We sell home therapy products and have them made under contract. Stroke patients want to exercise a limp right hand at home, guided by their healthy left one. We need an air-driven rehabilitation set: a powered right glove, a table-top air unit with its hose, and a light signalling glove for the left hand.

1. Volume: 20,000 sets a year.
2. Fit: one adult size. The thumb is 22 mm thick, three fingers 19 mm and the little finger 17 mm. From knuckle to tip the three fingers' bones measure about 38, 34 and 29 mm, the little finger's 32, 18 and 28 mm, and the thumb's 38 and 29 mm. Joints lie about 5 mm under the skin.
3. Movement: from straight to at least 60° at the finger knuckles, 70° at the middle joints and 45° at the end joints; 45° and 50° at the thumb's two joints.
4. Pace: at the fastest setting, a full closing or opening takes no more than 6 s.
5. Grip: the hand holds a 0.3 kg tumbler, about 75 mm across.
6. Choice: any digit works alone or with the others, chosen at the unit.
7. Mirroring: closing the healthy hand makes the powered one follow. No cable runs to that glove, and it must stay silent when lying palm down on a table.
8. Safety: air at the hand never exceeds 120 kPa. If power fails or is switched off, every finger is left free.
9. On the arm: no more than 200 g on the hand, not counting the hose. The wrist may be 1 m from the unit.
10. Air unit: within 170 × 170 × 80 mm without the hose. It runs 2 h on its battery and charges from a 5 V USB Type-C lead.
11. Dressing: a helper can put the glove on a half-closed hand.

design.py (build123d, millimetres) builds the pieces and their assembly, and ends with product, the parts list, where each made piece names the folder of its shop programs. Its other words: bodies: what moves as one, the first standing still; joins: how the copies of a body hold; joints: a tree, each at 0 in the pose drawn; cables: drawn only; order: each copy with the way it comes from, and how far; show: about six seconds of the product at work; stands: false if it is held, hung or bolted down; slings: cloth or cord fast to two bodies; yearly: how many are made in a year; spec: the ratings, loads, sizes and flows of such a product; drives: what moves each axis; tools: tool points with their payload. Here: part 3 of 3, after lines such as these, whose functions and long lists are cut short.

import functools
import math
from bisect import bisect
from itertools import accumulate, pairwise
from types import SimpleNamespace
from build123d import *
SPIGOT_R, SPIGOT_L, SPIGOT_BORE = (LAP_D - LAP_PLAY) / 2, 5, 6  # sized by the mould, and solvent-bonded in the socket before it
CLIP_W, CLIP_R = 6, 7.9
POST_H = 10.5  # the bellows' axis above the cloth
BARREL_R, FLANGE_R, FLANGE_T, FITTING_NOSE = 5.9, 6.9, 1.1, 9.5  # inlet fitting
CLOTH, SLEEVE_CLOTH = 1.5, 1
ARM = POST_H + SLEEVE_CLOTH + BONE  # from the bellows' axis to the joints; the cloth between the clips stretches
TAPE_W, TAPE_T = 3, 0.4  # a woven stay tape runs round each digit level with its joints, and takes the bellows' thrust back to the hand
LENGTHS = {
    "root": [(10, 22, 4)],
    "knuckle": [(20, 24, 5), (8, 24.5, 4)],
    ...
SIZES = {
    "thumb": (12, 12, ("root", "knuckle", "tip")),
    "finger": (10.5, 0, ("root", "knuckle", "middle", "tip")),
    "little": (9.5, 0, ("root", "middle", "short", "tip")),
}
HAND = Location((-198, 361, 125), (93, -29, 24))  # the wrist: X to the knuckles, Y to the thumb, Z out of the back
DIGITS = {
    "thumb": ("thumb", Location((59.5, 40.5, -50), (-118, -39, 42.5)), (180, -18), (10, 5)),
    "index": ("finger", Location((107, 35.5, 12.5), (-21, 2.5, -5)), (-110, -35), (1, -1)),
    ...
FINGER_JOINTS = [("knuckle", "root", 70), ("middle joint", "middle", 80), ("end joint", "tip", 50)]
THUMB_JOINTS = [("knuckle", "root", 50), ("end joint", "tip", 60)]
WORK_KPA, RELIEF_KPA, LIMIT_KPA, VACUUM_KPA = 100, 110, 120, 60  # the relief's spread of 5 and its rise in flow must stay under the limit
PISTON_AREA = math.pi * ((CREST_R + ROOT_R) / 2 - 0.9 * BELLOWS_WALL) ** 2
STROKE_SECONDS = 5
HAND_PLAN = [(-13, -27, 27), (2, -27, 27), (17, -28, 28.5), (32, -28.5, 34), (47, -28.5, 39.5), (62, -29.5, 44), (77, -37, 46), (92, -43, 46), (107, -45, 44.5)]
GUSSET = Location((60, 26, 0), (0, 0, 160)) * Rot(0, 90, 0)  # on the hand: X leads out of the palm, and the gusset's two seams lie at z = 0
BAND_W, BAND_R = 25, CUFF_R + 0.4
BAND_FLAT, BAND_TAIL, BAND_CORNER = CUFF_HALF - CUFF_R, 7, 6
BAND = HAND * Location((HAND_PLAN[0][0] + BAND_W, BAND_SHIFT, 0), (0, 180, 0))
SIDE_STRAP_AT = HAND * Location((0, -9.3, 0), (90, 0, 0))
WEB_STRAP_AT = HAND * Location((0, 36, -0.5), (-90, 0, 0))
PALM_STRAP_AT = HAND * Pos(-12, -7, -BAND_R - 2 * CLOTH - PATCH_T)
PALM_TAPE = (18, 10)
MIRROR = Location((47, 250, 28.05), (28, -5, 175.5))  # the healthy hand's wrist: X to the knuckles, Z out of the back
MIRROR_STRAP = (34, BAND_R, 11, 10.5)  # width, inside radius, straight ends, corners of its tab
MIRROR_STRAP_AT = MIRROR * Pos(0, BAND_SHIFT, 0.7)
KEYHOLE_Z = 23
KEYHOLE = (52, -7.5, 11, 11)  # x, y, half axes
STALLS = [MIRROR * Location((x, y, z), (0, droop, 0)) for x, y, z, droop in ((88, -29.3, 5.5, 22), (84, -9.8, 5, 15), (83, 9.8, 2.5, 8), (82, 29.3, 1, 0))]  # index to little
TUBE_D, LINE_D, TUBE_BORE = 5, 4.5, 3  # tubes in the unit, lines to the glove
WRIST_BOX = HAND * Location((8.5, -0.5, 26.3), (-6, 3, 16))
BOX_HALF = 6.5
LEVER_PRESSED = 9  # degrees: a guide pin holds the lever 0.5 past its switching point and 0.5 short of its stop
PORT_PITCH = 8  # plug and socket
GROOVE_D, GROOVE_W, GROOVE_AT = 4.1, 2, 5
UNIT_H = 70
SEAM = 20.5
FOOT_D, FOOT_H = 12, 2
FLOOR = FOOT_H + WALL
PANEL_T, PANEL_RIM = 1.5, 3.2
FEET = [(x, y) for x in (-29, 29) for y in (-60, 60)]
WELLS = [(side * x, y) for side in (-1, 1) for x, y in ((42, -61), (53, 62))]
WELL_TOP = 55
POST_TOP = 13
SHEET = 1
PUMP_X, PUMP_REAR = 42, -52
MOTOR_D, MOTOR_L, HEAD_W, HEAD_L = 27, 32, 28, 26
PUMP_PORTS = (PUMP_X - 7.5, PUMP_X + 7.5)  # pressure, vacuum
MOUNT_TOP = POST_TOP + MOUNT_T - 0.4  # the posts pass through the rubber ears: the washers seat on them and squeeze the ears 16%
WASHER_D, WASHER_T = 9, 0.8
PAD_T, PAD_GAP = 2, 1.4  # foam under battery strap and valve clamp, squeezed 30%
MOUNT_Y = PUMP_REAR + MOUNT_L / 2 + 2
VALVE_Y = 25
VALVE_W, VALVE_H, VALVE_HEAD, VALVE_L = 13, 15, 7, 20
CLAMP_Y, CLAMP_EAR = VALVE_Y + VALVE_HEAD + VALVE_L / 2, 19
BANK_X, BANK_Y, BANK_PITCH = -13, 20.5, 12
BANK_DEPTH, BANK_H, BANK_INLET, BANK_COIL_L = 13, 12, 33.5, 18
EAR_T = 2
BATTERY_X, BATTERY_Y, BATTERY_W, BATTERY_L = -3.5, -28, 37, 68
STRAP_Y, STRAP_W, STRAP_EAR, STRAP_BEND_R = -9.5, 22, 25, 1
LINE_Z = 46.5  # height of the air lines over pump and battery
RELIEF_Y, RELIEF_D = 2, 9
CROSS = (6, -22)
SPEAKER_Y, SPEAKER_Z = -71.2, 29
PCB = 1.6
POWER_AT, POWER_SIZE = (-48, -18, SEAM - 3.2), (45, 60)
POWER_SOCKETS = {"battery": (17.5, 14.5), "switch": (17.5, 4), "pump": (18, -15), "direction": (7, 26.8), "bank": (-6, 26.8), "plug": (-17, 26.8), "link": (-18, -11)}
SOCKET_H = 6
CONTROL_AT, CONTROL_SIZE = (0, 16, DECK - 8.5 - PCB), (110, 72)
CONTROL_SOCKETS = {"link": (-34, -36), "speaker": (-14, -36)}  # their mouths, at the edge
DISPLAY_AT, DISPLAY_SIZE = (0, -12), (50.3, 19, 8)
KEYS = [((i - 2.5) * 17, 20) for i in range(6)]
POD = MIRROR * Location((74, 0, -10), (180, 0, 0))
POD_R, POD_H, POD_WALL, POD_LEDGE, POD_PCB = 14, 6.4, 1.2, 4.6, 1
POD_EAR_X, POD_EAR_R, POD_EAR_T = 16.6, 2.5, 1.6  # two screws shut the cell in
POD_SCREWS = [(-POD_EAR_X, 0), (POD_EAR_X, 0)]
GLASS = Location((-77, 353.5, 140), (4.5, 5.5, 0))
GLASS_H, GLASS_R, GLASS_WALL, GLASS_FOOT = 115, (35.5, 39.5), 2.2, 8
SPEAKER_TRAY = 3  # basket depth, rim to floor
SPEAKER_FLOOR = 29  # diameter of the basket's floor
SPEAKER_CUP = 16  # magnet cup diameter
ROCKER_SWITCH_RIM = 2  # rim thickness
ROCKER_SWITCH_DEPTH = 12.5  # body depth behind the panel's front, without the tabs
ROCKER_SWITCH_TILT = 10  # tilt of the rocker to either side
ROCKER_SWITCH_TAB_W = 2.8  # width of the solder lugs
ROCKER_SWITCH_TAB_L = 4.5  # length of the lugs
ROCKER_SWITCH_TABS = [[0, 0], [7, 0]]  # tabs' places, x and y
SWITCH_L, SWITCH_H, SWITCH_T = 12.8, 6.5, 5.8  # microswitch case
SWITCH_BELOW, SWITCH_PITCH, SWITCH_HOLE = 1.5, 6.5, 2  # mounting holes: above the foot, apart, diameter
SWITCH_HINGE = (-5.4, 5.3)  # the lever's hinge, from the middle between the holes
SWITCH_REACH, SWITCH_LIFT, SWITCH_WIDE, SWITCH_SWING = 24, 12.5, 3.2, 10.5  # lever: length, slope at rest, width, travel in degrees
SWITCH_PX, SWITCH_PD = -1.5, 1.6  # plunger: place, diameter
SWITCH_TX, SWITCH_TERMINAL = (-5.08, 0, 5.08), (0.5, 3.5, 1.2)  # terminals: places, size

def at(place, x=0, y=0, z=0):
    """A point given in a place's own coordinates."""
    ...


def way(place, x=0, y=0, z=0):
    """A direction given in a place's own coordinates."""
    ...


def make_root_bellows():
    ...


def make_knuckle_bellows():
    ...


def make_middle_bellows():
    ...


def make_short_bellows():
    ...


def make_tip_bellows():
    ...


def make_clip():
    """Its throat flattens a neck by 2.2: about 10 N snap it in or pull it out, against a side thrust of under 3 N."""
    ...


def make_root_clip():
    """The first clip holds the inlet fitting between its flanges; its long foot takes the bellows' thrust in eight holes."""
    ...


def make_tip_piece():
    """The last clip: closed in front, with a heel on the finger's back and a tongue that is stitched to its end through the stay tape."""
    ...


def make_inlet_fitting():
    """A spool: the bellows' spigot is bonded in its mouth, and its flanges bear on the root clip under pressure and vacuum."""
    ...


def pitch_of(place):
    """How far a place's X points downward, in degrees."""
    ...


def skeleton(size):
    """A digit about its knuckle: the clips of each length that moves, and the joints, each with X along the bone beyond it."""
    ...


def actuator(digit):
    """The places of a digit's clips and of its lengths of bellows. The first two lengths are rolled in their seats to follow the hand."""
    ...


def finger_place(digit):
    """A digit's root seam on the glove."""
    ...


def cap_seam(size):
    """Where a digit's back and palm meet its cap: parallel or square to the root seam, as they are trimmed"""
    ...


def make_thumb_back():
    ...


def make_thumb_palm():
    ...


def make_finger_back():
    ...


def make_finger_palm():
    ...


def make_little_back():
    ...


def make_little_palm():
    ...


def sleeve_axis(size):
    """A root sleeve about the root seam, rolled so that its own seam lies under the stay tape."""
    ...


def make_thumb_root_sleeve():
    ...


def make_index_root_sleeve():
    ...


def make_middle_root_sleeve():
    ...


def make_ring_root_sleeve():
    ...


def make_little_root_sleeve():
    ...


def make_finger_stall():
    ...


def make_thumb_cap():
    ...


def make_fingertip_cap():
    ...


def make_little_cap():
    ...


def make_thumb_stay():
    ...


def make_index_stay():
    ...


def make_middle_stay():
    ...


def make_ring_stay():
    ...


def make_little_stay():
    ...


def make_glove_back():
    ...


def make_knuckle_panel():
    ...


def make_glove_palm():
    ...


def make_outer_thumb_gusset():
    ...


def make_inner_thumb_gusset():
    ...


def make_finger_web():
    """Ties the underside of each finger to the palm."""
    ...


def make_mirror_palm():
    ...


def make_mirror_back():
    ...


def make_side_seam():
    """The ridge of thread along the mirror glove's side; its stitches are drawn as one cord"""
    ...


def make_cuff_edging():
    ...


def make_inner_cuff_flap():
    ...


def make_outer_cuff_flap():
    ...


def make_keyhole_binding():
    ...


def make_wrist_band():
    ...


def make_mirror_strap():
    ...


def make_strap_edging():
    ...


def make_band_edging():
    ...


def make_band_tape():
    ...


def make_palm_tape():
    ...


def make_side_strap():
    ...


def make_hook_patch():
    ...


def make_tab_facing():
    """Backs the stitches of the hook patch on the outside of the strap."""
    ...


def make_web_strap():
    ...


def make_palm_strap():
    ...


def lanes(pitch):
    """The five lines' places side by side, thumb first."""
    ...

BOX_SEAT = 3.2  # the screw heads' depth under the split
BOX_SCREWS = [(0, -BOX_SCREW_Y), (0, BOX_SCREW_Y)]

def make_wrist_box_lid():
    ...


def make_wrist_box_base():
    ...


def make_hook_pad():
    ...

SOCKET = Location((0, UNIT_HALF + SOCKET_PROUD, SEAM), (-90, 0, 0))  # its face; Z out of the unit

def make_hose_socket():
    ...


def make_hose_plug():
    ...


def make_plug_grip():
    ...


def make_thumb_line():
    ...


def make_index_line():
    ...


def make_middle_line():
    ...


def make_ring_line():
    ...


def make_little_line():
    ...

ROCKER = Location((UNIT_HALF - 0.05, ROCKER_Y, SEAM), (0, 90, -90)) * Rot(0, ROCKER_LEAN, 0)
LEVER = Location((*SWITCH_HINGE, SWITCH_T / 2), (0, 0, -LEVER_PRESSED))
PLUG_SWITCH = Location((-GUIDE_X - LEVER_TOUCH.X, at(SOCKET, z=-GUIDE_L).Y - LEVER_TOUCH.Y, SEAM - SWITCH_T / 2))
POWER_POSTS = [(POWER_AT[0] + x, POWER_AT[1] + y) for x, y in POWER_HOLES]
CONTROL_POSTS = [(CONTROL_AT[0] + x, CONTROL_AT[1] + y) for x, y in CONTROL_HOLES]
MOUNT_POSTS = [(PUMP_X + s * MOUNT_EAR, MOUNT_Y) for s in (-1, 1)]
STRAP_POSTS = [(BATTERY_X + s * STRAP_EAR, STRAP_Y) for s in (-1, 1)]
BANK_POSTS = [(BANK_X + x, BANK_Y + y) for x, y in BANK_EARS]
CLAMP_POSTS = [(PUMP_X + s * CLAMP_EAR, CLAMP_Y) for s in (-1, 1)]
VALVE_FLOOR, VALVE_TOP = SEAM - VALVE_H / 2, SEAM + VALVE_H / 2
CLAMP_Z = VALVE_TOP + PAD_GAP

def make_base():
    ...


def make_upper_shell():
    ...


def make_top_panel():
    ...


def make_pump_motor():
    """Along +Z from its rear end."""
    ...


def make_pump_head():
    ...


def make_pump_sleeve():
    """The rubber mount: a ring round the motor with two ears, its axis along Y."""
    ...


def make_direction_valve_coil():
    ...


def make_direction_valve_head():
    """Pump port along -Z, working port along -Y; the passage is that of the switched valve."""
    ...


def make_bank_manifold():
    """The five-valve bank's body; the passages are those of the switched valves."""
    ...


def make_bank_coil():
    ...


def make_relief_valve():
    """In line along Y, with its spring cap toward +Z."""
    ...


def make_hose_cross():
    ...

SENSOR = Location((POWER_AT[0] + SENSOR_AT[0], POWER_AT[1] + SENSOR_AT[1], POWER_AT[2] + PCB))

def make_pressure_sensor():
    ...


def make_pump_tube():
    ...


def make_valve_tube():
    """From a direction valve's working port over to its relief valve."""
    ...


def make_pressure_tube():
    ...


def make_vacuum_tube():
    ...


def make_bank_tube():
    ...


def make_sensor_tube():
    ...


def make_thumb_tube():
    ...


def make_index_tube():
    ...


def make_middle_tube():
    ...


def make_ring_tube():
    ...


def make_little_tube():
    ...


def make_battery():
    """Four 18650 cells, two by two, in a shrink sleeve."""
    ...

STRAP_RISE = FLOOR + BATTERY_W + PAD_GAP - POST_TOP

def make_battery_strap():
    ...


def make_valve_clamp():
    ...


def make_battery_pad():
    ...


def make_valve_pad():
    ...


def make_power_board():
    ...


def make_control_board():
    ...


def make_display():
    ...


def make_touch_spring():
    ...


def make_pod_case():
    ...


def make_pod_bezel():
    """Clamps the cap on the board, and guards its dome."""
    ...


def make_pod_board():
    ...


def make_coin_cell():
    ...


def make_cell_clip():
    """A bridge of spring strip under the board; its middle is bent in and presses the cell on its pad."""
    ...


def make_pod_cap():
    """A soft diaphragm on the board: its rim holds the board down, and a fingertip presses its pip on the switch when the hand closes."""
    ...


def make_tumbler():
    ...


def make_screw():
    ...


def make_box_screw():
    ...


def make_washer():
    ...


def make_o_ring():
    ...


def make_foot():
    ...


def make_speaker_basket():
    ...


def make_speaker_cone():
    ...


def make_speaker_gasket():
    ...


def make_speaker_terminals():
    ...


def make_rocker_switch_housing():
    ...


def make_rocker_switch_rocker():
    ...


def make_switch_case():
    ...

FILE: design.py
def make_switch_lever():
    under, foot = (SWITCH_PX - SWITCH_HINGE[0]) * math.tan(math.radians(SWITCH_LIFT)) + SWITCH_HINGE[1], SWITCH_H - SWITCH_BELOW - 1
    with BuildPart() as lever:
        with Locations(Location((*SWITCH_HINGE, SWITCH_T / 2), (0, 0, SWITCH_LIFT))):
            Cylinder(0.6, SWITCH_WIDE)  # rolled end, the hinge
            with Locations((SWITCH_REACH / 2, 0, 0)):
                Box(SWITCH_REACH, 0.3, SWITCH_WIDE)
        with Locations(Location((SWITCH_PX, (under - 0.1 + foot) / 2, SWITCH_T / 2), (90, 0, 0))):
            Cylinder(SWITCH_PD / 2, under - 0.1 - foot)  # the plunger, which follows the lever
    return lever.part


def make_switch_terminals():
    with BuildPart() as tabs:
        with Locations(*[(x, -SWITCH_BELOW - SWITCH_TERMINAL[1] / 2, SWITCH_T / 2) for x in SWITCH_TX]):
            Box(*SWITCH_TERMINAL)
    return tabs.part


# ================================================================ layout
PLACES = {}
DOWN, ALONG_Y, ALONG_X = (180, 0, 0), (-90, 0, 0), (0, 90, 0)


def put(piece, *places):
    """Places copies of a piece and gives their names."""
    own = PLACES.setdefault(piece, [])
    own.extend(places)
    return [f"{piece}-{k + 1}" for k in range(len(own) - len(places), len(own))]


def one(piece, place=Location()):
    return put(piece, place)[0]


CAPS = {"thumb": "Thumb cap", "finger": "Fingertip cap", "little": "Little cap"}


def lay_digit(name):
    """One actuator with its cloth. Lengths and clips are listed from the root to the tip."""
    size, knuckle = DIGITS[name][:2]
    (radius, _, kinds), (clips, lengths) = SIZES[size], actuator(name)
    digit = SimpleNamespace(name=name, radius=radius, places=clips, joints=THUMB_JOINTS if size == "thumb" else FINGER_JOINTS)
    digit.ends = list(accumulate(len(LENGTHS[kind]) for kind in kinds))  # the clip under which each length ends
    digit.hinges = [HAND * knuckle * hinge for hinge in skeleton(size)[1]]
    digit.drawn = [round(-pitch_of(hinge.inverse() * before)) for before, hinge in pairwise([clips[digit.ends[0]], *digit.hinges])]
    digit.clips = put("Root clip", clips[0] * Pos(-FLANGE_T - 0.1, 0, 0)) + put("Clip", *clips[1:-1]) + put("Tip piece", clips[-1])
    digit.lengths = [one(f"{kind.capitalize()} bellows", place) for kind, place in zip(kinds, lengths)]
    digit.fitting = one("Inlet fitting", clips[0] * Location((CLIP_W / 2, 0, 0), (0, -90, 0)))
    digit.sleeve = one(f"{name.title()} root sleeve", finger_place(name) * sleeve_axis(size))
    digit.back, digit.palm, digit.stay = (one(piece.capitalize(), finger_place(name)) for piece in (f"{size} back", f"{size} palm", f"{name} stay tape"))
    digit.cap = one(CAPS[size], finger_place(name) * cap_seam(size) * Rot(*ALONG_X))
    digit.line = one(f"{name.title()} line")
    digit.tube = one(f"{name.title()} tube")
    return digit


thumb, *fingers = digits = [lay_digit(name) for name in DIGITS]
glove_back, knuckle_panel, glove_palm = (one(piece, HAND) for piece in ("Glove back", "Knuckle panel", "Glove palm"))
gussets = [one(f"{side} thumb gusset", HAND * GUSSET) for side in ("Outer", "Inner")]
finger_web = one("Finger web", HAND * Plane.YZ.offset(HAND_PLAN[-1][0] - SLEEVE_CLOTH).location)
glove_band, band_edging = one("Wrist band", BAND), one("Band edging", BAND)
mirror_band, edging = one("Mirror strap", MIRROR_STRAP_AT), one("Strap edging", MIRROR_STRAP_AT)
band_tape, mirror_tape = put("Band tape", BAND * Pos(BAND_W / 2, BAND_FLAT, 0), MIRROR_STRAP_AT * Pos(MIRROR_STRAP[0] / 2, BAND_FLAT, 0))
side_strap, hook_patch, tab_facing = (one(piece, SIDE_STRAP_AT) for piece in ("Side strap", "Hook patch", "Tab facing"))
palm_tape = one("Palm tape", PALM_STRAP_AT * Pos(PALM_TAPE[0] / 2 + 3, 0, CLOTH))
web_strap, palm_strap = one("Web strap", WEB_STRAP_AT), one("Palm strap", PALM_STRAP_AT)
box_base, box_lid = one("Wrist box base", WRIST_BOX * Rot(*DOWN)), one("Wrist box lid", WRIST_BOX)
hook_pad = one("Hook pad", WRIST_BOX * Pos(0, 0, -BOX_HALF))
box_screws = put("Wrist box screw", *[WRIST_BOX * Location((x, y, -BOX_SEAT), DOWN) for x, y in BOX_SCREWS])
socket, plug, grip = (one(piece, SOCKET) for piece in ("Hose socket", "Hose plug", "Plug grip"))
o_rings = put("O-ring", *[SOCKET * Pos(x, 0, -GROOVE_AT) for x in lanes(PORT_PITCH)])

mirror_back, mirror_palm = one("Mirror glove back", MIRROR), one("Mirror glove palm", MIRROR)
flaps = [one(piece, MIRROR) for piece in ("Inner cuff flap", "Outer cuff flap")]
binding = one("Keyhole binding", MIRROR * Pos(*KEYHOLE[:2], KEYHOLE_Z))
stalls = put("Finger stall", *STALLS)
side_seam, cuff_edging = one("Side seam", MIRROR), one("Cuff edging", MIRROR)
pod_case, pod_board, pod_cap = one("Pod case", POD), one("Pod board", POD * Pos(0, 0, POD_LEDGE)), one("Pod cap", POD * Pos(0, 0, POD_LEDGE + POD_PCB))
pod_bezel, pod_screws = one("Pod bezel", POD), put("Pod screw", *[POD * Pos(x, y, POD_H + POD_EAR_T) for x, y in POD_SCREWS])
coin_cell, cell_clip = (one(piece, POD * Pos(0, 0, POD_LEDGE)) for piece in ("Coin cell", "Cell clip"))
tumbler = one("Tumbler", GLASS)

base, shell, panel = one("Base"), one("Upper shell"), one("Top panel", Pos(0, 0, UNIT_H - PANEL_T))
feet = put("Foot", *[Pos(x, y, FOOT_H) for x, y in FEET])
motor, head = one("Pump motor", Location((PUMP_X, PUMP_REAR, SEAM), ALONG_Y)), one("Pump head", Location((PUMP_X, PUMP_REAR + MOTOR_L, SEAM), ALONG_Y))
pump_sleeve = one("Pump sleeve", Pos(PUMP_X, MOUNT_Y, SEAM))
washers = put("Washer", *[Pos(x, y, MOUNT_TOP) for x, y in MOUNT_POSTS])
valve_heads = put("Direction valve head", *[Location((x, VALVE_Y, SEAM), ALONG_Y) for x in PUMP_PORTS])
valve_coils = put("Direction valve coil", *[Location((x, VALVE_Y + VALVE_HEAD, SEAM), ALONG_Y) for x in PUMP_PORTS])
valve_clamp, valve_pad = (one(piece, Pos(PUMP_X, CLAMP_Y, CLAMP_Z)) for piece in ("Valve clamp", "Valve pad"))
manifold = one("Valve bank manifold", Pos(BANK_X, BANK_Y, POST_TOP))
bank_coils = put("Valve bank coil", *[Pos(BANK_X + x, BANK_Y, POST_TOP + BANK_H) for x in lanes(BANK_PITCH)])
reliefs = [one(piece, Pos(x, RELIEF_Y, LINE_Z)) for piece, x in zip(("Pressure relief", "Vacuum relief"), PUMP_PORTS)]
cross = one("Hose cross", Pos(*CROSS, LINE_Z))
pump_tubes = put("Pump tube", *[Location((x, PUMP_REAR + MOTOR_L + HEAD_L, SEAM), ALONG_Y) for x in PUMP_PORTS])
valve_tubes = put("Valve tube", *[Pos(x, 0, 0) for x in PUMP_PORTS])
rail_tubes = [one(piece) for piece in ("Pressure tube", "Vacuum tube", "Bank tube", "Sensor tube")]
battery = one("Battery", Pos(BATTERY_X, BATTERY_Y, FLOOR + BATTERY_W / 2))
battery_strap = one("Battery strap", Pos(BATTERY_X, STRAP_Y, POST_TOP))
battery_pad = one("Battery pad", Pos(BATTERY_X, STRAP_Y, POST_TOP + STRAP_RISE))
power_board, sensor = one("Power board", Pos(POWER_AT)), one("Pressure sensor", SENSOR)
control_board, display = one("Control board", Pos(CONTROL_AT)), one("Display", Pos(CONTROL_AT) * Pos(*DISPLAY_AT, PCB))
touch_springs = put("Touch spring", *[Pos(CONTROL_AT) * Pos(x, y, PCB) for x, y in KEYS])
SPEAKER = Location((0, SPEAKER_Y, SPEAKER_Z), (90, 0, 180))
speaker = [one(f"Speaker {part}", SPEAKER) for part in ("basket", "cone", "gasket", "terminals")]
rocker_housing, rocker = one("Rocker switch housing", ROCKER), one("Rocker", ROCKER)
plug_switch = [one("Plug switch case", PLUG_SWITCH), one("Plug switch terminals", PLUG_SWITCH), one("Plug switch lever", PLUG_SWITCH * LEVER * Pos(LEVER.position).inverse())]
mount_screws = put("Screw", *[Pos(x, y, MOUNT_TOP + WASHER_T) for x, y in MOUNT_POSTS])
strap_screws = put("Screw", *[Pos(x, y, POST_TOP + SHEET) for x, y in STRAP_POSTS])
bank_screws = put("Screw", *[Pos(x, y, POST_TOP + EAR_T) for x, y in BANK_POSTS])
clamp_screws = put("Screw", *[Pos(x, y, CLAMP_Z + SHEET) for x, y in CLAMP_POSTS])
power_screws = put("Screw", *[Pos(x, y, POWER_AT[2] + PCB) for x, y in POWER_POSTS])
control_screws = put("Screw", *[Location((x, y, CONTROL_AT[2]), DOWN) for x, y in CONTROL_POSTS])
shell_screws = put("Screw", *[Location((x, y, WELL_TOP - 2), DOWN) for x, y in WELLS])


def copies(piece, shape):
    return [place * shape for place in PLACES[piece]]


if __name__ == "__main__":
    assembly = Compound(children=[
        *copies("Base", make_base()),  # Base
        *copies("Upper shell", make_upper_shell()),  # Upper shell
        *copies("Top panel", make_top_panel()),  # Top panel
        *copies("Foot", make_foot()),  # Foot
        *copies("Screw", make_screw()),  # Screw
        *copies("Washer", make_washer()),  # Washer
        *copies("Pump motor", make_pump_motor()),  # Pump motor
        *copies("Pump head", make_pump_head()),  # Pump head
        *copies("Pump sleeve", make_pump_sleeve()),  # Pump sleeve
        *copies("Direction valve head", make_direction_valve_head()),  # Direction valve head
        *copies("Direction valve coil", make_direction_valve_coil()),  # Direction valve coil
        *copies("Valve clamp", make_valve_clamp()),  # Valve clamp
        *copies("Valve bank manifold", make_bank_manifold()),  # Valve bank manifold
        *copies("Valve bank coil", make_bank_coil()),  # Valve bank coil
        *copies("Pressure relief", make_relief_valve()),  # Pressure relief
        *copies("Vacuum relief", make_relief_valve()),  # Vacuum relief
        *copies("Hose cross", make_hose_cross()),  # Hose cross
        *copies("Pump tube", make_pump_tube()),  # Pump tube
        *copies("Valve tube", make_valve_tube()),  # Valve tube
        *copies("Pressure tube", make_pressure_tube()),  # Pressure tube
        *copies("Vacuum tube", make_vacuum_tube()),  # Vacuum tube
        *copies("Bank tube", make_bank_tube()),  # Bank tube
        *copies("Sensor tube", make_sensor_tube()),  # Sensor tube
        *copies("Thumb tube", make_thumb_tube()),  # Thumb tube
        *copies("Index tube", make_index_tube()),  # Index tube
        *copies("Middle tube", make_middle_tube()),  # Middle tube
        *copies("Ring tube", make_ring_tube()),  # Ring tube
        *copies("Little tube", make_little_tube()),  # Little tube
        *copies("Battery", make_battery()),  # Battery
        *copies("Battery strap", make_battery_strap()),  # Battery strap
        *copies("Battery pad", make_battery_pad()),  # Battery pad
        *copies("Valve pad", make_valve_pad()),  # Valve pad
        *copies("Power board", make_power_board()),  # Power board
        *copies("Pressure sensor", make_pressure_sensor()),  # Pressure sensor
        *copies("Control board", make_control_board()),  # Control board
        *copies("Display", make_display()),  # Display
        *copies("Touch spring", make_touch_spring()),  # Touch spring
        *copies("Speaker basket", make_speaker_basket()),  # Speaker basket
        *copies("Speaker cone", make_speaker_cone()),  # Speaker cone
        *copies("Speaker gasket", make_speaker_gasket()),  # Speaker gasket
        *copies("Speaker terminals", make_speaker_terminals()),  # Speaker terminals
        *copies("Rocker switch housing", make_rocker_switch_housing()),  # Rocker switch housing
        *copies("Rocker", make_rocker_switch_rocker()),  # Rocker
        *copies("Plug switch case", make_switch_case()),  # Plug switch case
        *copies("Plug switch terminals", make_switch_terminals()),  # Plug switch terminals
        *copies("Plug switch lever", make_switch_lever()),  # Plug switch lever
        *copies("Hose socket", make_hose_socket()),  # Hose socket
        *copies("Hose plug", make_hose_plug()),  # Hose plug
        *copies("Plug grip", make_plug_grip()),  # Plug grip
        *copies("O-ring", make_o_ring()),  # O-ring
        *copies("Thumb line", make_thumb_line()),  # Thumb line
        *copies("Index line", make_index_line()),  # Index line
        *copies("Middle line", make_middle_line()),  # Middle line
        *copies("Ring line", make_ring_line()),  # Ring line
        *copies("Little line", make_little_line()),  # Little line
        *copies("Wrist box base", make_wrist_box_base()),  # Wrist box base
        *copies("Wrist box lid", make_wrist_box_lid()),  # Wrist box lid
        *copies("Wrist box screw", make_box_screw()),  # Wrist box screw
        *copies("Hook pad", make_hook_pad()),  # Hook pad
        *copies("Glove back", make_glove_back()),  # Glove back
        *copies("Knuckle panel", make_knuckle_panel()),  # Knuckle panel
        *copies("Glove palm", make_glove_palm()),  # Glove palm
        *copies("Wrist band", make_wrist_band()),  # Wrist band
        *copies("Band edging", make_band_edging()),  # Band edging
        *copies("Band tape", make_band_tape()),  # Band tape
        *copies("Side strap", make_side_strap()),  # Side strap
        *copies("Hook patch", make_hook_patch()),  # Hook patch
        *copies("Tab facing", make_tab_facing()),  # Tab facing
        *copies("Web strap", make_web_strap()),  # Web strap
        *copies("Palm strap", make_palm_strap()),  # Palm strap
        *copies("Palm tape", make_palm_tape()),  # Palm tape
        *copies("Outer thumb gusset", make_outer_thumb_gusset()),  # Outer thumb gusset
        *copies("Inner thumb gusset", make_inner_thumb_gusset()),  # Inner thumb gusset
        *copies("Finger web", make_finger_web()),  # Finger web
        *copies("Thumb root sleeve", make_thumb_root_sleeve()),  # Thumb root sleeve
        *copies("Index root sleeve", make_index_root_sleeve()),  # Index root sleeve
        *copies("Middle root sleeve", make_middle_root_sleeve()),  # Middle root sleeve
        *copies("Ring root sleeve", make_ring_root_sleeve()),  # Ring root sleeve
        *copies("Little root sleeve", make_little_root_sleeve()),  # Little root sleeve
        *copies("Thumb back", make_thumb_back()),  # Thumb back
        *copies("Thumb palm", make_thumb_palm()),  # Thumb palm
        *copies("Finger back", make_finger_back()),  # Finger back
        *copies("Finger palm", make_finger_palm()),  # Finger palm
        *copies("Little back", make_little_back()),  # Little back
        *copies("Little palm", make_little_palm()),  # Little palm
        *copies("Thumb stay tape", make_thumb_stay()),  # Thumb stay tape
        *copies("Index stay tape", make_index_stay()),  # Index stay tape
        *copies("Middle stay tape", make_middle_stay()),  # Middle stay tape
        *copies("Ring stay tape", make_ring_stay()),  # Ring stay tape
        *copies("Little stay tape", make_little_stay()),  # Little stay tape
        *copies("Thumb cap", make_thumb_cap()),  # Thumb cap
        *copies("Fingertip cap", make_fingertip_cap()),  # Fingertip cap
        *copies("Little cap", make_little_cap()),  # Little cap
        *copies("Root bellows", make_root_bellows()),  # Root bellows
        *copies("Knuckle bellows", make_knuckle_bellows()),  # Knuckle bellows
        *copies("Middle bellows", make_middle_bellows()),  # Middle bellows
        *copies("Short bellows", make_short_bellows()),  # Short bellows
        *copies("Tip bellows", make_tip_bellows()),  # Tip bellows
        *copies("Inlet fitting", make_inlet_fitting()),  # Inlet fitting
        *copies("Root clip", make_root_clip()),  # Root clip
        *copies("Clip", make_clip()),  # Clip
        *copies("Tip piece", make_tip_piece()),  # Tip piece
        *copies("Mirror glove back", make_mirror_back()),  # Mirror glove back
        *copies("Mirror glove palm", make_mirror_palm()),  # Mirror glove palm
        *copies("Inner cuff flap", make_inner_cuff_flap()),  # Inner cuff flap
        *copies("Outer cuff flap", make_outer_cuff_flap()),  # Outer cuff flap
        *copies("Mirror strap", make_mirror_strap()),  # Mirror strap
        *copies("Strap edging", make_strap_edging()),  # Strap edging
        *copies("Cuff edging", make_cuff_edging()),  # Cuff edging
        *copies("Side seam", make_side_seam()),  # Side seam
        *copies("Keyhole binding", make_keyhole_binding()),  # Keyhole binding
        *copies("Finger stall", make_finger_stall()),  # Finger stall
        *copies("Pod case", make_pod_case()),  # Pod case
        *copies("Pod board", make_pod_board()),  # Pod board
        *copies("Coin cell", make_coin_cell()),  # Coin cell
        *copies("Cell clip", make_cell_clip()),  # Cell clip
        *copies("Pod cap", make_pod_cap()),  # Pod cap
        *copies("Pod bezel", make_pod_bezel()),  # Pod bezel
        *copies("Pod screw", make_box_screw()),  # Pod screw
        *copies("Tumbler", make_tumbler()),  # Tumbler
    ])


# ================================================================ product
def xyz(vector):
    return [round(value, 3) for value in Vector(vector)]


def made(name, material, finish, **more):
    return {name: {"folder": name.lower().replace(" ", "_"), "material": material, "finish": finish, **more}}


def bought(name, sold_as, material, finish, **more):
    return {name: {"bought": sold_as, "material": material, "finish": finish, **more}}


def step(names, source=(0, 0, 1), travel=80):
    return {"put": [names] if isinstance(names, str) else list(names), "from": xyz(source), "travel": travel}


def threaded(names):
    # Soft tubes are bent into place and pushed over their nipples
    return [{"put": [name], "in_place": "threaded"} for name in names]


def group(name, first, *steps):
    return {"group": name, "steps": [{"put": [first] if isinstance(first, str) else first}, *steps]}


BLACK, BLUE_CLOTH, BLACK_CLOTH = "#101013 plastic", "#1c2494 fabric", "#131419 fabric"
PUMP = "diaphragm air pump 7.4 V 5 W, 6 L/min, +130 / -65 kPa, 27 mm motor"
VALVE = "3/2 solenoid air valve 6 V 0.6 W, 150 kPa, 13 x 15"
BANK = "bank of five 3/2 solenoid air valves 6 V 0.5 W, 150 kPa, vented at rest"
SPEAKER_UNIT = "small loudspeaker 36 x 5.5, 8 ohm, 0.5 W"
ROCKER_UNIT = "rectangular rocker switch 21 x 15, cut-out 19.2 x 13, 1-pole, 6 A, solder lugs"
SWITCH_UNIT = "subminiature microswitch with 24 mm lever, 13 x 6, 3 A, PCB"

pieces = {
    **made("Base", "ABS", "#2c2d38 plastic"),
    **made("Upper shell", "ABS", "#1f329a plastic"),
    **made("Top panel", "acrylic", "#6f6c74 smoked translucent plastic"),  # the digits shine through it
    **made("Pump sleeve", "rubber NBR", "black rubber"),
    **made("Valve clamp", "galvanised steel DX51D", "zinc steel"),
    **made("Battery strap", "galvanised steel DX51D", "zinc steel"),
    **made("Touch spring", "stainless steel 304", "tin"),  # plated, so that it takes solder
    **made("Power board", "FR4", "green plastic"),
    **made("Control board", "FR4", "green plastic"),
    **made("Pod board", "FR4", "green plastic"),
    **made("Hose socket", "ABS", BLACK),
    **made("Hose plug", "PC", BLACK),
    **made("Plug grip", "ABS", BLACK),
    **made("Wrist box base", "ABS", BLACK),
    **made("Wrist box lid", "ABS", BLACK),
    **made("Root clip", "acetal (POM)", BLACK),
    **made("Clip", "acetal (POM)", BLACK),
    **made("Tip piece", "acetal (POM)", BLACK),
    **made("Inlet fitting", "ABS", BLACK),
    **made("Pod case", "ABS", BLACK),
    **made("Pod bezel", "ABS", BLACK),
    **made("Pod cap", "silicone", "black rubber"),
    "Foot": {"bought": "FOOT 12x2"},
    "Screw": {"bought": "TAPPING 2.9x9.5"},
    "Wrist box screw": {"bought": "TAPPING 2.2x6.5"},
    "Pod screw": {"bought": "TAPPING 2.2x6.5"},
    "O-ring": {"bought": "ORING 4x1.5"},
    **bought("Washer", "large or penny washer ISO7093 M3, 9 x 0.8, zinc steel", "mild steel", "zinc steel", grams=0.35),
    **bought("Battery pad", f"self-adhesive foam tape {PAD_T} mm, cut to length", "foam", "black rubber"),
    **bought("Valve pad", f"self-adhesive foam tape {PAD_T} mm, cut to length", "foam", "black rubber"),
    **bought("Hook pad", "self-adhesive hook tape, cut to length", "fabric", BLACK_CLOTH),
    **bought("Band tape", "sew-on hook tape 20 mm, cut to length", "fabric", BLACK_CLOTH),
    **bought("Palm tape", "sew-on hook tape 10 mm, cut to length", "fabric", BLACK_CLOTH),
    **bought("Strap edging", "elastic binding tape, cut to length", "fabric", BLACK_CLOTH),
    **bought("Band edging", "elastic binding tape, cut to length", "fabric", BLACK_CLOTH),
    **bought("Cuff edging", "elastic binding tape, cut to length", "fabric", BLACK_CLOTH),
    **bought("Side seam", "textured polyester sewing thread, off the cone", "fabric", BLACK_CLOTH),
    **bought("Pump motor", PUMP, "steel", "zinc steel", grams=68),
    **bought("Pump head", PUMP, "PA6", "#d8d6cc plastic", grams=24),
    **bought("Direction valve head", VALVE, "PA6", "#d8d6cc plastic", grams=2),
    **bought("Direction valve coil", VALVE, "steel", "zinc steel", grams=14),
    **bought("Valve bank manifold", BANK, "PA6", "#d8d6cc plastic", grams=12),
    **bought("Valve bank coil", BANK, "steel", "zinc steel", grams=10),
    **bought("Pressure relief", f"in-line pressure relief valve {RELIEF_KPA} +/- 5 kPa, under {LIMIT_KPA} kPa at 0.7 L/min, 3 mm barbs", "PP", "white plastic", grams=1.5),
    **bought("Vacuum relief", f"in-line vacuum relief valve -{VACUUM_KPA} kPa, 3 mm barbs", "PP", "white plastic", grams=1.5),
    **bought("Hose cross", "barbed cross for 3 mm tube", "PP", "white plastic", grams=0.5),

    **bought("Battery", "lithium-ion pack 2S2P 18650, 7.4 V 6 Ah, with protection board, balancer and thermistor", "PVC", "#2a62c8 plastic", grams=195),
    **bought("Pressure sensor", "gauge pressure sensor -100 to 200 kPa, 5 V, analogue, 3 mm barb", "PA6", "black plastic", grams=0.6),
    **bought("Display", "four-digit LED display 0.56 inch, common anode", "PC", "#3a3a3e plastic", grams=8),
    **bought("Speaker basket", SPEAKER_UNIT, "steel", "zinc steel", grams=8.5),
    **bought("Speaker cone", SPEAKER_UNIT, "PET", "black plastic", grams=0.26, flexible=True),
    **bought("Speaker gasket", SPEAKER_UNIT, "card", "black", grams=0.15),
    **bought("Speaker terminals", SPEAKER_UNIT, "FR4", "brass", grams=0.057),
    **bought("Rocker switch housing", ROCKER_UNIT, "PA6", "black plastic", grams=2.8),
    **bought("Rocker", ROCKER_UNIT, "PA6", "black plastic", grams=0.9),
    **bought("Plug switch case", SWITCH_UNIT, "PA6", "black plastic", grams=0.45),
    **bought("Plug switch terminals", SWITCH_UNIT, "brass", "brass", grams=0.066),
    **bought("Plug switch lever", SWITCH_UNIT, "stainless steel 301", "stainless steel", grams=0.1),
    **bought("Coin cell", "lithium coin cell CR1220, 3 V", "stainless steel 304", "chrome", grams=0.8),
    **bought("Cell clip", "surface-mount battery clip for a 12 mm coin cell", "phosphor bronze", "chrome", grams=0.4, flexible=True),
    **bought("Tumbler", "drinking glass 400 ml", "glass", "clear", grams=200, prop=True),
}
for kind in LENGTHS:  # the grade is plasticised PVC of 95 Shore A, with a modulus of about 40 MPa
    pieces |= made(f"{kind.capitalize()} bellows", "PVC", BLACK, flexible=True)
for name in (*(name for name in PLACES if name.endswith("sleeve") and name not in pieces), *(f"{size.title()} {side}" for size in SIZES for side in ("back", "palm")),
             *CAPS.values(), "Outer thumb gusset", "Inner thumb gusset", "Finger web", "Knuckle panel", "Side strap", "Hook patch", "Tab facing", "Web strap", "Palm strap"):
    pieces |= made(name, "fabric", BLUE_CLOTH)
for name in ("Glove back", "Glove palm", "Wrist band", "Mirror glove back", "Mirror glove palm", "Inner cuff flap", "Outer cuff flap", "Mirror strap", "Keyhole binding", "Finger stall"):
    pieces |= made(name, "fabric", BLACK_CLOTH)
for name in ("Pump", "Valve", "Pressure", "Vacuum", "Bank", "Sensor", *map(str.title, DIGITS)):
    pieces |= bought(f"{name} tube", f"silicone tube {TUBE_D} x {TUBE_BORE}, cut to length", "silicone", "#e4e2da rubber", tube=TUBE_D)
for name in map(str.title, DIGITS):
    pieces |= bought(f"{name} stay tape", f"woven polyester stay tape {TAPE_W} x {TAPE_T}, cut to length", "fabric", BLUE_CLOTH)
    pieces |= bought(f"{name} line", f"soft PVC ribbon hose {LINE_D} x {TUBE_BORE}, one of its five bores", "PVC", BLACK, tube=LINE_D, flexible=True)  # one extrusion, drawn as five tubes

bodies = {"frame": [base], "rocker": [rocker], "switch lever": [plug_switch[2]], "tumbler": [tumbler],
          "mirror glove": [mirror_palm, mirror_back, *flaps, mirror_band, edging, cuff_edging, side_seam, mirror_tape, binding, *stalls, pod_case, pod_board, coin_cell, cell_clip, pod_cap, pod_bezel, *pod_screws]}
joints = [
    {"name": "power switch", "type": "hinge", "on": "frame", "moves": "rocker", "at": xyz(at(ROCKER, z=ROCKER_SWITCH_RIM / 2)), "axis": xyz(way(ROCKER, y=1)), "range": [0, 2 * ROCKER_SWITCH_TILT], "holds_by": [rocker_housing, rocker]},
    {"name": "plug switch", "type": "hinge", "on": "frame", "moves": "switch lever", "at": xyz((PLUG_SWITCH * LEVER).position), "axis": xyz(way(PLUG_SWITCH, z=-1)),
     "range": [0, round(SWITCH_SWING - LEVER_PRESSED, 1)], "holds_by": plug_switch[::2]},
    {"name": "tumbler", "type": "slide", "on": "frame", "moves": "tumbler", "at": xyz(GLASS.position), "axis": xyz(way(GLASS, z=1)), "range": [0, GLASS_H], "loose": True},
    {"name": "mirror glove", "type": "slide", "on": "frame", "moves": "mirror glove", "at": xyz(MIRROR.position), "axis": [0, 0, 1], "range": [0, 40], "loose": True},
]
joins = [
    [panel, shell, "glue"], *([foot, base, "glue"] for foot in feet), [speaker[0], base, "glue"], [plug_switch[0], base, "glue"], [battery_pad, battery_strap, "glue"], [valve_pad, valve_clamp, "glue"],
    [rocker_housing, base, "snap"], [motor, pump_sleeve, "press"],
    [sensor, power_board, "solder"], [display, control_board, "solder"], *([spring, control_board, "solder"] for spring in touch_springs),
    [plug, socket, "snap"], [grip, plug, "glue"], [hook_pad, box_base, "glue"],
    *([digit.line, holder, "glue"] for digit in digits for holder in (grip, box_base)),
    [glove_back, glove_palm, "sew"], [knuckle_panel, glove_back, "sew"], [knuckle_panel, glove_palm, "sew"], [web_strap, glove_palm, "sew"],
    [finger_web, knuckle_panel, "sew"], [finger_web, glove_palm, "sew"], [*gussets, "sew"], *([half, glove_palm, "sew"] for half in gussets),
    # Each strap is sewn on at one end and has hook tape under the other
    [glove_band, glove_back, "sew"], [band_tape, glove_band, "sew"], [side_strap, glove_palm, "sew"], [hook_patch, side_strap, "sew"], [tab_facing, side_strap, "sew"],
    [palm_strap, glove_palm, "sew"], [palm_tape, palm_strap, "sew"], [mirror_band, flaps[0], "sew"], [mirror_tape, mirror_band, "sew"], [edging, mirror_band, "sew"],
    [band_edging, glove_band, "sew"], [cuff_edging, mirror_palm, "sew"], [side_seam, mirror_back, "sew"], [side_seam, stalls[3], "sew"],
    [hook_pad, glove_back, "sew"],  # it holds by hook and loop and peels off
    [mirror_back, mirror_palm, "sew"], *([flap, cloth, "sew"] for flap in flaps for cloth in (mirror_back, mirror_palm)), [binding, mirror_back, "sew"], *([stall, mirror_palm, "sew"] for stall in stalls),
    [stalls[0], mirror_back, "sew"], [stalls[3], mirror_back, "sew"], [stalls[0], stalls[1], "sew"], [stalls[2], stalls[3], "sew"],
    [pod_case, mirror_palm, "glue"], [cell_clip, pod_board, "solder"], [coin_cell, cell_clip, "clamp"],
]
nipples = [*zip(pump_tubes, [head, head], valve_heads), *zip(valve_tubes, valve_heads, reliefs), *zip(rail_tubes, [cross] * 4, [*reliefs, manifold, sensor]),
           *((digit.tube, manifold, socket) for digit in digits), *((digit.line, plug, digit.fitting) for digit in digits)]
joins += [[tube, end, "press"] for tube, *ends in nipples for end in ends]
drives, slings, tools, digit_groups = [], [], [], []
TORQUE = PISTON_AREA * ARM / 1e6  # N m for each kPa, where the folds are at rest, as drawn
for digit in digits[::-1]:
    links, spans = ["frame", *(f"{digit.name} {bone}" for _, bone, _ in digit.joints)], [digit.back, digit.palm, digit.stay]
    under, roots = ([glove_palm, gussets[0]], gussets) if digit is thumb else ([glove_back, knuckle_panel], [knuckle_panel, finger_web])
    under += [digit.sleeve, *[digit.back] * (len(digit.clips) - 4), digit.cap]  # what each clip is sewn on
    for link, length, (first, last) in zip(links[1:], digit.lengths[1:], pairwise(digit.ends)):
        bodies[link] = [*digit.clips[first + 1 : last + 1], length]
    bodies[links[1]].append(digit.sleeve)
    bodies[links[-2]].extend(spans)
    bodies[links[-1]].append(digit.cap)
    slings += [[digit.sleeve, *links[:2]], *([cloth, links[1], links[-1]] for cloth in spans)]
    joins += [[a, b, "glue"] for a, b in pairwise([digit.fitting, *digit.lengths])]
    joins += [[clip, digit.lengths[bisect(digit.ends, k - 1)] if k else digit.fitting, "snap"] for k, clip in enumerate(digit.clips)]
    joins += [[a, b, "sew"] for a, b in [*zip(digit.clips, under), *((digit.sleeve, cloth) for cloth in [*roots, *spans]), *((digit.cap, cloth) for cloth in spans),
                                         (digit.back, digit.palm), (digit.back, digit.stay), (digit.clips[-1], digit.stay)]]
    for k, ((joint, _, full), hinge, drawn) in enumerate(zip(digit.joints, digit.hinges, digit.drawn)):
        joints.append({"name": f"{digit.name} {joint}", "type": "hinge", "on": links[k], "moves": links[k + 1], "at": xyz(hinge.position), "axis": xyz(way(hinge, y=1)),
                       "range": [-drawn, full - drawn], "flexes": digit.lengths[k + 1], "after": {"tumbler": GLASS_H}})
        # Rated is the weaker stroke, which opens the hand by vacuum; peak closes it at the relief's pressure
        drives.append({"joint": f"{digit.name} {joint}", "by": [digit.clips[digit.ends[k]], digit.lengths[k + 1]], "rated": round(VACUUM_KPA * TORQUE, 3), "peak": round(RELIEF_KPA * TORQUE, 3), "speed": full / STROKE_SECONDS})
    tools.append({"on": digit.cap, "at": xyz(at(digit.places[-1], z=-POST_H - 2 * digit.radius)), "payload_kg": 0.06})
    digit.sewn_on = [step(name, way(place, z=1), 30) for name, place in zip(digit.clips, digit.places)]
    digit.on_hand = [digit.sewn_on[0], step(digit.fitting, way(digit.places[0], y=1), 20), digit.sewn_on[1]]
    digit.snapped_in = {"put": [f"@{digit.name} bellows"], "path": [xyz(way(digit.places[0], SPIGOT_L + 1)), xyz(way(digit.hinges[0], y=20))]}
    digit_groups += [
        # Every clip is sewn on open cloth: the root sleeve is closed after its clip is on, and the palm goes on last, by seams on the outside
        group(f"{digit.name} sleeve", digit.sleeve, digit.sewn_on[2]),
        group(f"{digit.name} cloth", digit.back, *digit.sewn_on[3:-1], step(digit.cap, way(digit.places[-1], 1), 30), step(f"@{digit.name} sleeve", way(digit.places[2], -1), 30),
              step(digit.stay, way(digit.places[-3], z=1), 40), digit.sewn_on[-1], step(digit.palm, way(digit.places[-3], z=-1), 40)),
        # A nest, curved as this digit is worn, holds its lengths at their rolls while the laps set
        group(f"{digit.name} bellows", digit.lengths[0], *(step(name, way(digit.places[k], 1), 20) for name, k in zip(digit.lengths[1:], digit.ends))),
    ]

order = [
    {"put": [base]}, step(feet, (0, 0, -1), 10), step(battery), group("strap", battery_strap, step(battery_pad, (0, 0, -1), 40)), step("@strap"), step(strap_screws),
    group("pump", [motor, head], step(pump_sleeve, (0, -1, 0), 40), step(pump_tubes, (0, 1, 0), 10), *(step(pair, (0, 1, 0), 10) for pair in zip(valve_heads, valve_coils))),
    step("@pump"), step(washers), step(mount_screws), step([manifold, *bank_coils]), step(bank_screws),
    group("clamp", valve_clamp, step(valve_pad, (0, 0, -1), 10)), step("@clamp"), step(clamp_screws),
    group("power board", power_board, step(sensor)), step("@power board"), step(power_screws),
    step(plug_switch), step(socket), step(speaker), step([rocker_housing, rocker], way(ROCKER, z=1), 30),  # the rocker comes with its leads soldered on
    *threaded(valve_tubes), step(reliefs, (0, -1, 0), 12), *threaded(rail_tubes[:1]), step(cross, (-1, 0, 0), 12), *threaded(rail_tubes[1:] + [digit.tube for digit in digits]),
    group("control board", control_board, step(display), step(touch_springs)),
    group("lid", shell, step(panel), step("@control board", (0, 0, -1)), step(control_screws, (0, 0, -1))), step("@lid"), step(shell_screws, (0, 0, -1)),
    group("wrist box", grip, *threaded(digit.line for digit in digits), step(plug, way(SOCKET, z=-1), 20), step(o_rings, way(SOCKET, z=-1), 20),
          step(box_base, way(WRIST_BOX, z=-1), 15), step(box_lid, way(WRIST_BOX, z=1), 20), step(box_screws, way(WRIST_BOX, z=-1), 20), step(hook_pad, way(WRIST_BOX, z=-1), 20)),
    group("wrist band", glove_band, step(band_tape, way(HAND, z=1)), step(band_edging, way(HAND, z=-1))), group("palm strap", palm_strap, step(palm_tape, way(HAND, z=1))),
    group("side strap", side_strap, step(hook_patch, way(HAND, y=1)), step(tab_facing, way(HAND, y=-1))),
    *digit_groups,
    # The clips on the hand too are sewn on while back and palm lie open; the bellows go in when all sewing is done
    group("hand's back", glove_back, step(knuckle_panel, way(HAND, 1)), *(move for digit in fingers[::-1] for move in digit.on_hand), step(finger_web, way(HAND, 1))),
    group("hand's palm", glove_palm, step(gussets[0], way(HAND, z=-1)), *thumb.on_hand, step(gussets[1], way(HAND, z=-1))),
    group("glove", "@hand's back", *(step(f"@{digit.name} cloth", way(HAND, 1), 60) for digit in fingers), step("@hand's palm", way(HAND, z=-1)), step("@thumb cloth", way(thumb.hinges[0], 1), 60),
          step("@wrist band", way(HAND, z=-1)), step("@palm strap", way(HAND, z=-1)), step("@side strap", way(HAND, y=-1)), step(web_strap, way(HAND, y=1)),
          *(digit.snapped_in for digit in digits[::-1]), step("@wrist box", way(HAND, z=1), 30)),
    step("@glove", (0, 1, 0), 30),
    group("pod board", pod_board, step(cell_clip, way(POD, z=-1), 10), step(coin_cell, way(POD, y=1), 20)),
    group("pod", pod_case, step("@pod board", way(POD, z=1), 20), *(step(names, way(POD, z=1), 20) for names in (pod_cap, pod_bezel, pod_screws))),
    group("mirror strap", mirror_band, step(mirror_tape, way(MIRROR, z=-1)), step(edging, way(MIRROR, z=1))),
    group("mirror glove", mirror_palm, step("@pod", way(MIRROR, z=-1), 30), *(step(stall, way(MIRROR, z=1), 40) for stall in stalls),
          *(step(names, way(MIRROR, z=1)) for names in (mirror_back, flaps, binding)), step(side_seam, way(MIRROR, y=1)), step(cuff_edging, way(MIRROR, z=-1)), step("@mirror strap", way(MIRROR, z=1))),
    step("@mirror glove"), step(tumbler, way(GLASS, z=1), GLASS_H),
]


UP, DROP, LEFT, BACK = (0, 0, 1), (0, 0, -1), (-1, 0, 0), (0, 1, 0)
HARNESS_Z = 51.5  # the leads cross over the air lines


def lead(diameter, colour, *points):
    return {"d": diameter, "finish": f"{colour} rubber", "through": [["frame", xyz(point), xyz(Vector(heading).normalized())] for point, heading in points]}


def power_socket(name, dx=0, dy=0):
    x, y = POWER_SOCKETS[name]
    return at(Pos(POWER_AT), x + dx, y + dy, PCB + SOCKET_H), DROP


def control_socket(name, dx=0):
    x, y = CONTROL_SOCKETS[name]
    return at(Pos(CONTROL_AT), x + dx, y, PCB + 2.5), BACK


# Rails: USB Type-C 5 V 2 A feeds the boost charger. The pack gives 7.4 V through a 3 A fuse and the rocker switch, which cuts pump and valves and so vents the fingers.
#   7.4 V, 1.7 A: pump 0.7 A (2 A at start) by an AO3400A with a freewheel diode, red and black leads; seven valves of 0.1 A, each pulsed to 6 V by an AO3400A with its diode, with two leads to each direction valve, and in the bank a lead to each coil and a common one back.
#   5 V, 0.7 A from an AP63205 step-down converter that can give 2 A: pressure sensor, and by the 14-core link the 3.3 V regulator and the amplifier, which has two leads to the speaker.
#   3.3 V, 0.2 A from an AMS1117: controller with radio and touch inputs, display driver, and plug switch (two leads) by the link. The pack's third core is its thermistor.
#   The mirror pod has its own CR1220 cell and sends by radio.
# Each lead ends in the mating JST plug, which is not drawn, and the pack's three cores and the link are each drawn as one cable
cables = [
    lead(2.4, "red", ((BATTERY_X - BATTERY_W / 2, 3.5, 31.5), (-1, 0, 0.3)), power_socket("battery")),
    lead(3.5, "grey", (power_socket("link")[0], UP), ((-62, -40, 42), (0.3, -1, 0)), ((-55, -50, 31), (0.8, -0.3, -0.4)), ((-38, -47, 36), (0.4, 0, 1)),
         ((-34, -40, 56), (0, 0.7, 0.7)), control_socket("link")),  # its loop lets the lid stand aside
]
for side, colour, (tab, _), terminal in zip((1, -1), ("red", "black"), ROCKER_SWITCH_TABS, SWITCH_TX):
    start = at(ROCKER, tab, 0, -ROCKER_SWITCH_DEPTH - ROCKER_SWITCH_TAB_L * 0.6) + Vector(0, 0, ROCKER_SWITCH_TAB_W / 2)
    cables += [
        lead(1.5, "red", (start, UP), ((48, 12 + side, HARNESS_Z), LEFT), ((0, 6 + side, HARNESS_Z), (-1, -0.4, 0)), ((-29, -12 + side, 44), (-0.3, -0.3, -1)), power_socket("switch", dy=1.25 * side)),
        lead(1.5, colour, ((PUMP_X + 9 * side, PUMP_REAR - 2, SEAM + 1.2), UP), ((22, -52 + side, 44.5), LEFT), ((-18, -48 + side, 44.5), (-1, 0.3, 0)), power_socket("pump", dy=side)),
        lead(1, "white", (at(PLUG_SWITCH, terminal, -4, (SWITCH_T + SWITCH_TERMINAL[2]) / 2), UP), ((-54 + side, 42 - side, 35), (-1, -1, 0)), power_socket("plug", side)),
        lead(1, colour, (at(SPEAKER, 1.6 * side, -(SPEAKER_FLOOR + SPEAKER_CUP) / 4, -SPEAKER_TRAY - 1.8), (0, 0.3, 1)), ((28, -54 + side, HARNESS_Z + 1), (1, 0.3, 0)), ((50 - side, -40, HARNESS_Z + 1), BACK),
             ((30, -30 - side, HARNESS_Z + 1), LEFT), ((-4, -34 - side, HARNESS_Z + 2), (-1, 0, 0.2)), control_socket("speaker", -side)),  # this loop too lets the lid stand aside
    ]
    for pole, shade in ((-1, "yellow"), (1, "red")):
        run = 1.5 * side + 0.7 * pole
        cables.append(lead(1, shade, ((PUMP_X + 7.5 * side + 1.5 * pole, VALVE_Y + VALVE_HEAD + VALVE_L - 0.8, VALVE_TOP), UP), ((22, 38 + run, HARNESS_Z - 2), LEFT), ((-28, 22 + run, HARNESS_Z), (-1, -0.7, 0)),
                           power_socket("direction", 2 * side + pole)))
for k, x in enumerate(lanes(BANK_PITCH)):
    top = Vector(BANK_X + x, BANK_Y - 4.5, POST_TOP + BANK_H + BANK_COIL_L)
    cables.append(lead(1, "blue", (top, UP), (top + Vector(-7, -3 - k * 0.6, 5.5), (-1, -0.3, 0)), *([((-42, 9, 47 - k), (-1, 0, -0.2))] if k < 3 else []), power_socket("bank", 5 - 2 * k)))
    plus = top + Vector(0, 9, 0)  # the coils' common lead runs from one to the next, and from the last to the board
    onward = [(plus + Vector(1.5 - BANK_PITCH, 0, 0), DROP)] if k < 4 else [(plus + Vector(-12, -6, 4), (-1, -0.7, -0.3)), power_socket("bank", -5)]
    cables.append(lead(1, "red", (plus - Vector(1.5, 0, 0), UP), *onward))


def curl(part):
    """Every joint so far from straight, as a part of its range."""
    return {f"{digit.name} {joint}": round(full * part - drawn, 1) for digit in digits for (joint, _, full), drawn in zip(digit.joints, digit.drawn)}


product = {
    "name": "Pneumatic hand rehabilitation glove with air unit and mirror glove",
    "yearly": 20000,
    "pieces": pieces,
    "bodies": bodies,
    "joins": joins,
    "joints": joints,
    "slings": slings,
    "drives": drives,
    "tools": tools,
    "cables": cables,
    "order": order,
    "show": [{"move": curl(0.1), "seconds": 1.3}, {"move": {"tumbler": GLASS_H}, "seconds": 0.6}, {"move": curl(0.7), "seconds": 1.4}, {"move": curl(0), "seconds": 1.4},
             {"move": {"tumbler": 0}, "seconds": 0.6}, {"move": dict.fromkeys(curl(0), 0), "seconds": 1.2}],
    "stands": False,  # the glove is worn; the unit stands on its feet
    "spec": {
        "grams": 1000,
        "volts": 7.4,
        "run_hours": 2,
        "loads": [{"in": name, "bar": LIMIT_KPA / 100} for name in (socket, digits[1].fitting)],
        "flows": [{"of": "air", "bar": WORK_KPA / 100, "in": [PUMP_PORTS[0], PUMP_REAR + MOTOR_L + HEAD_L + 2, SEAM], "out": xyz(digit.places[-1].position), "bore": 1.2} for digit in digits],
    },
}
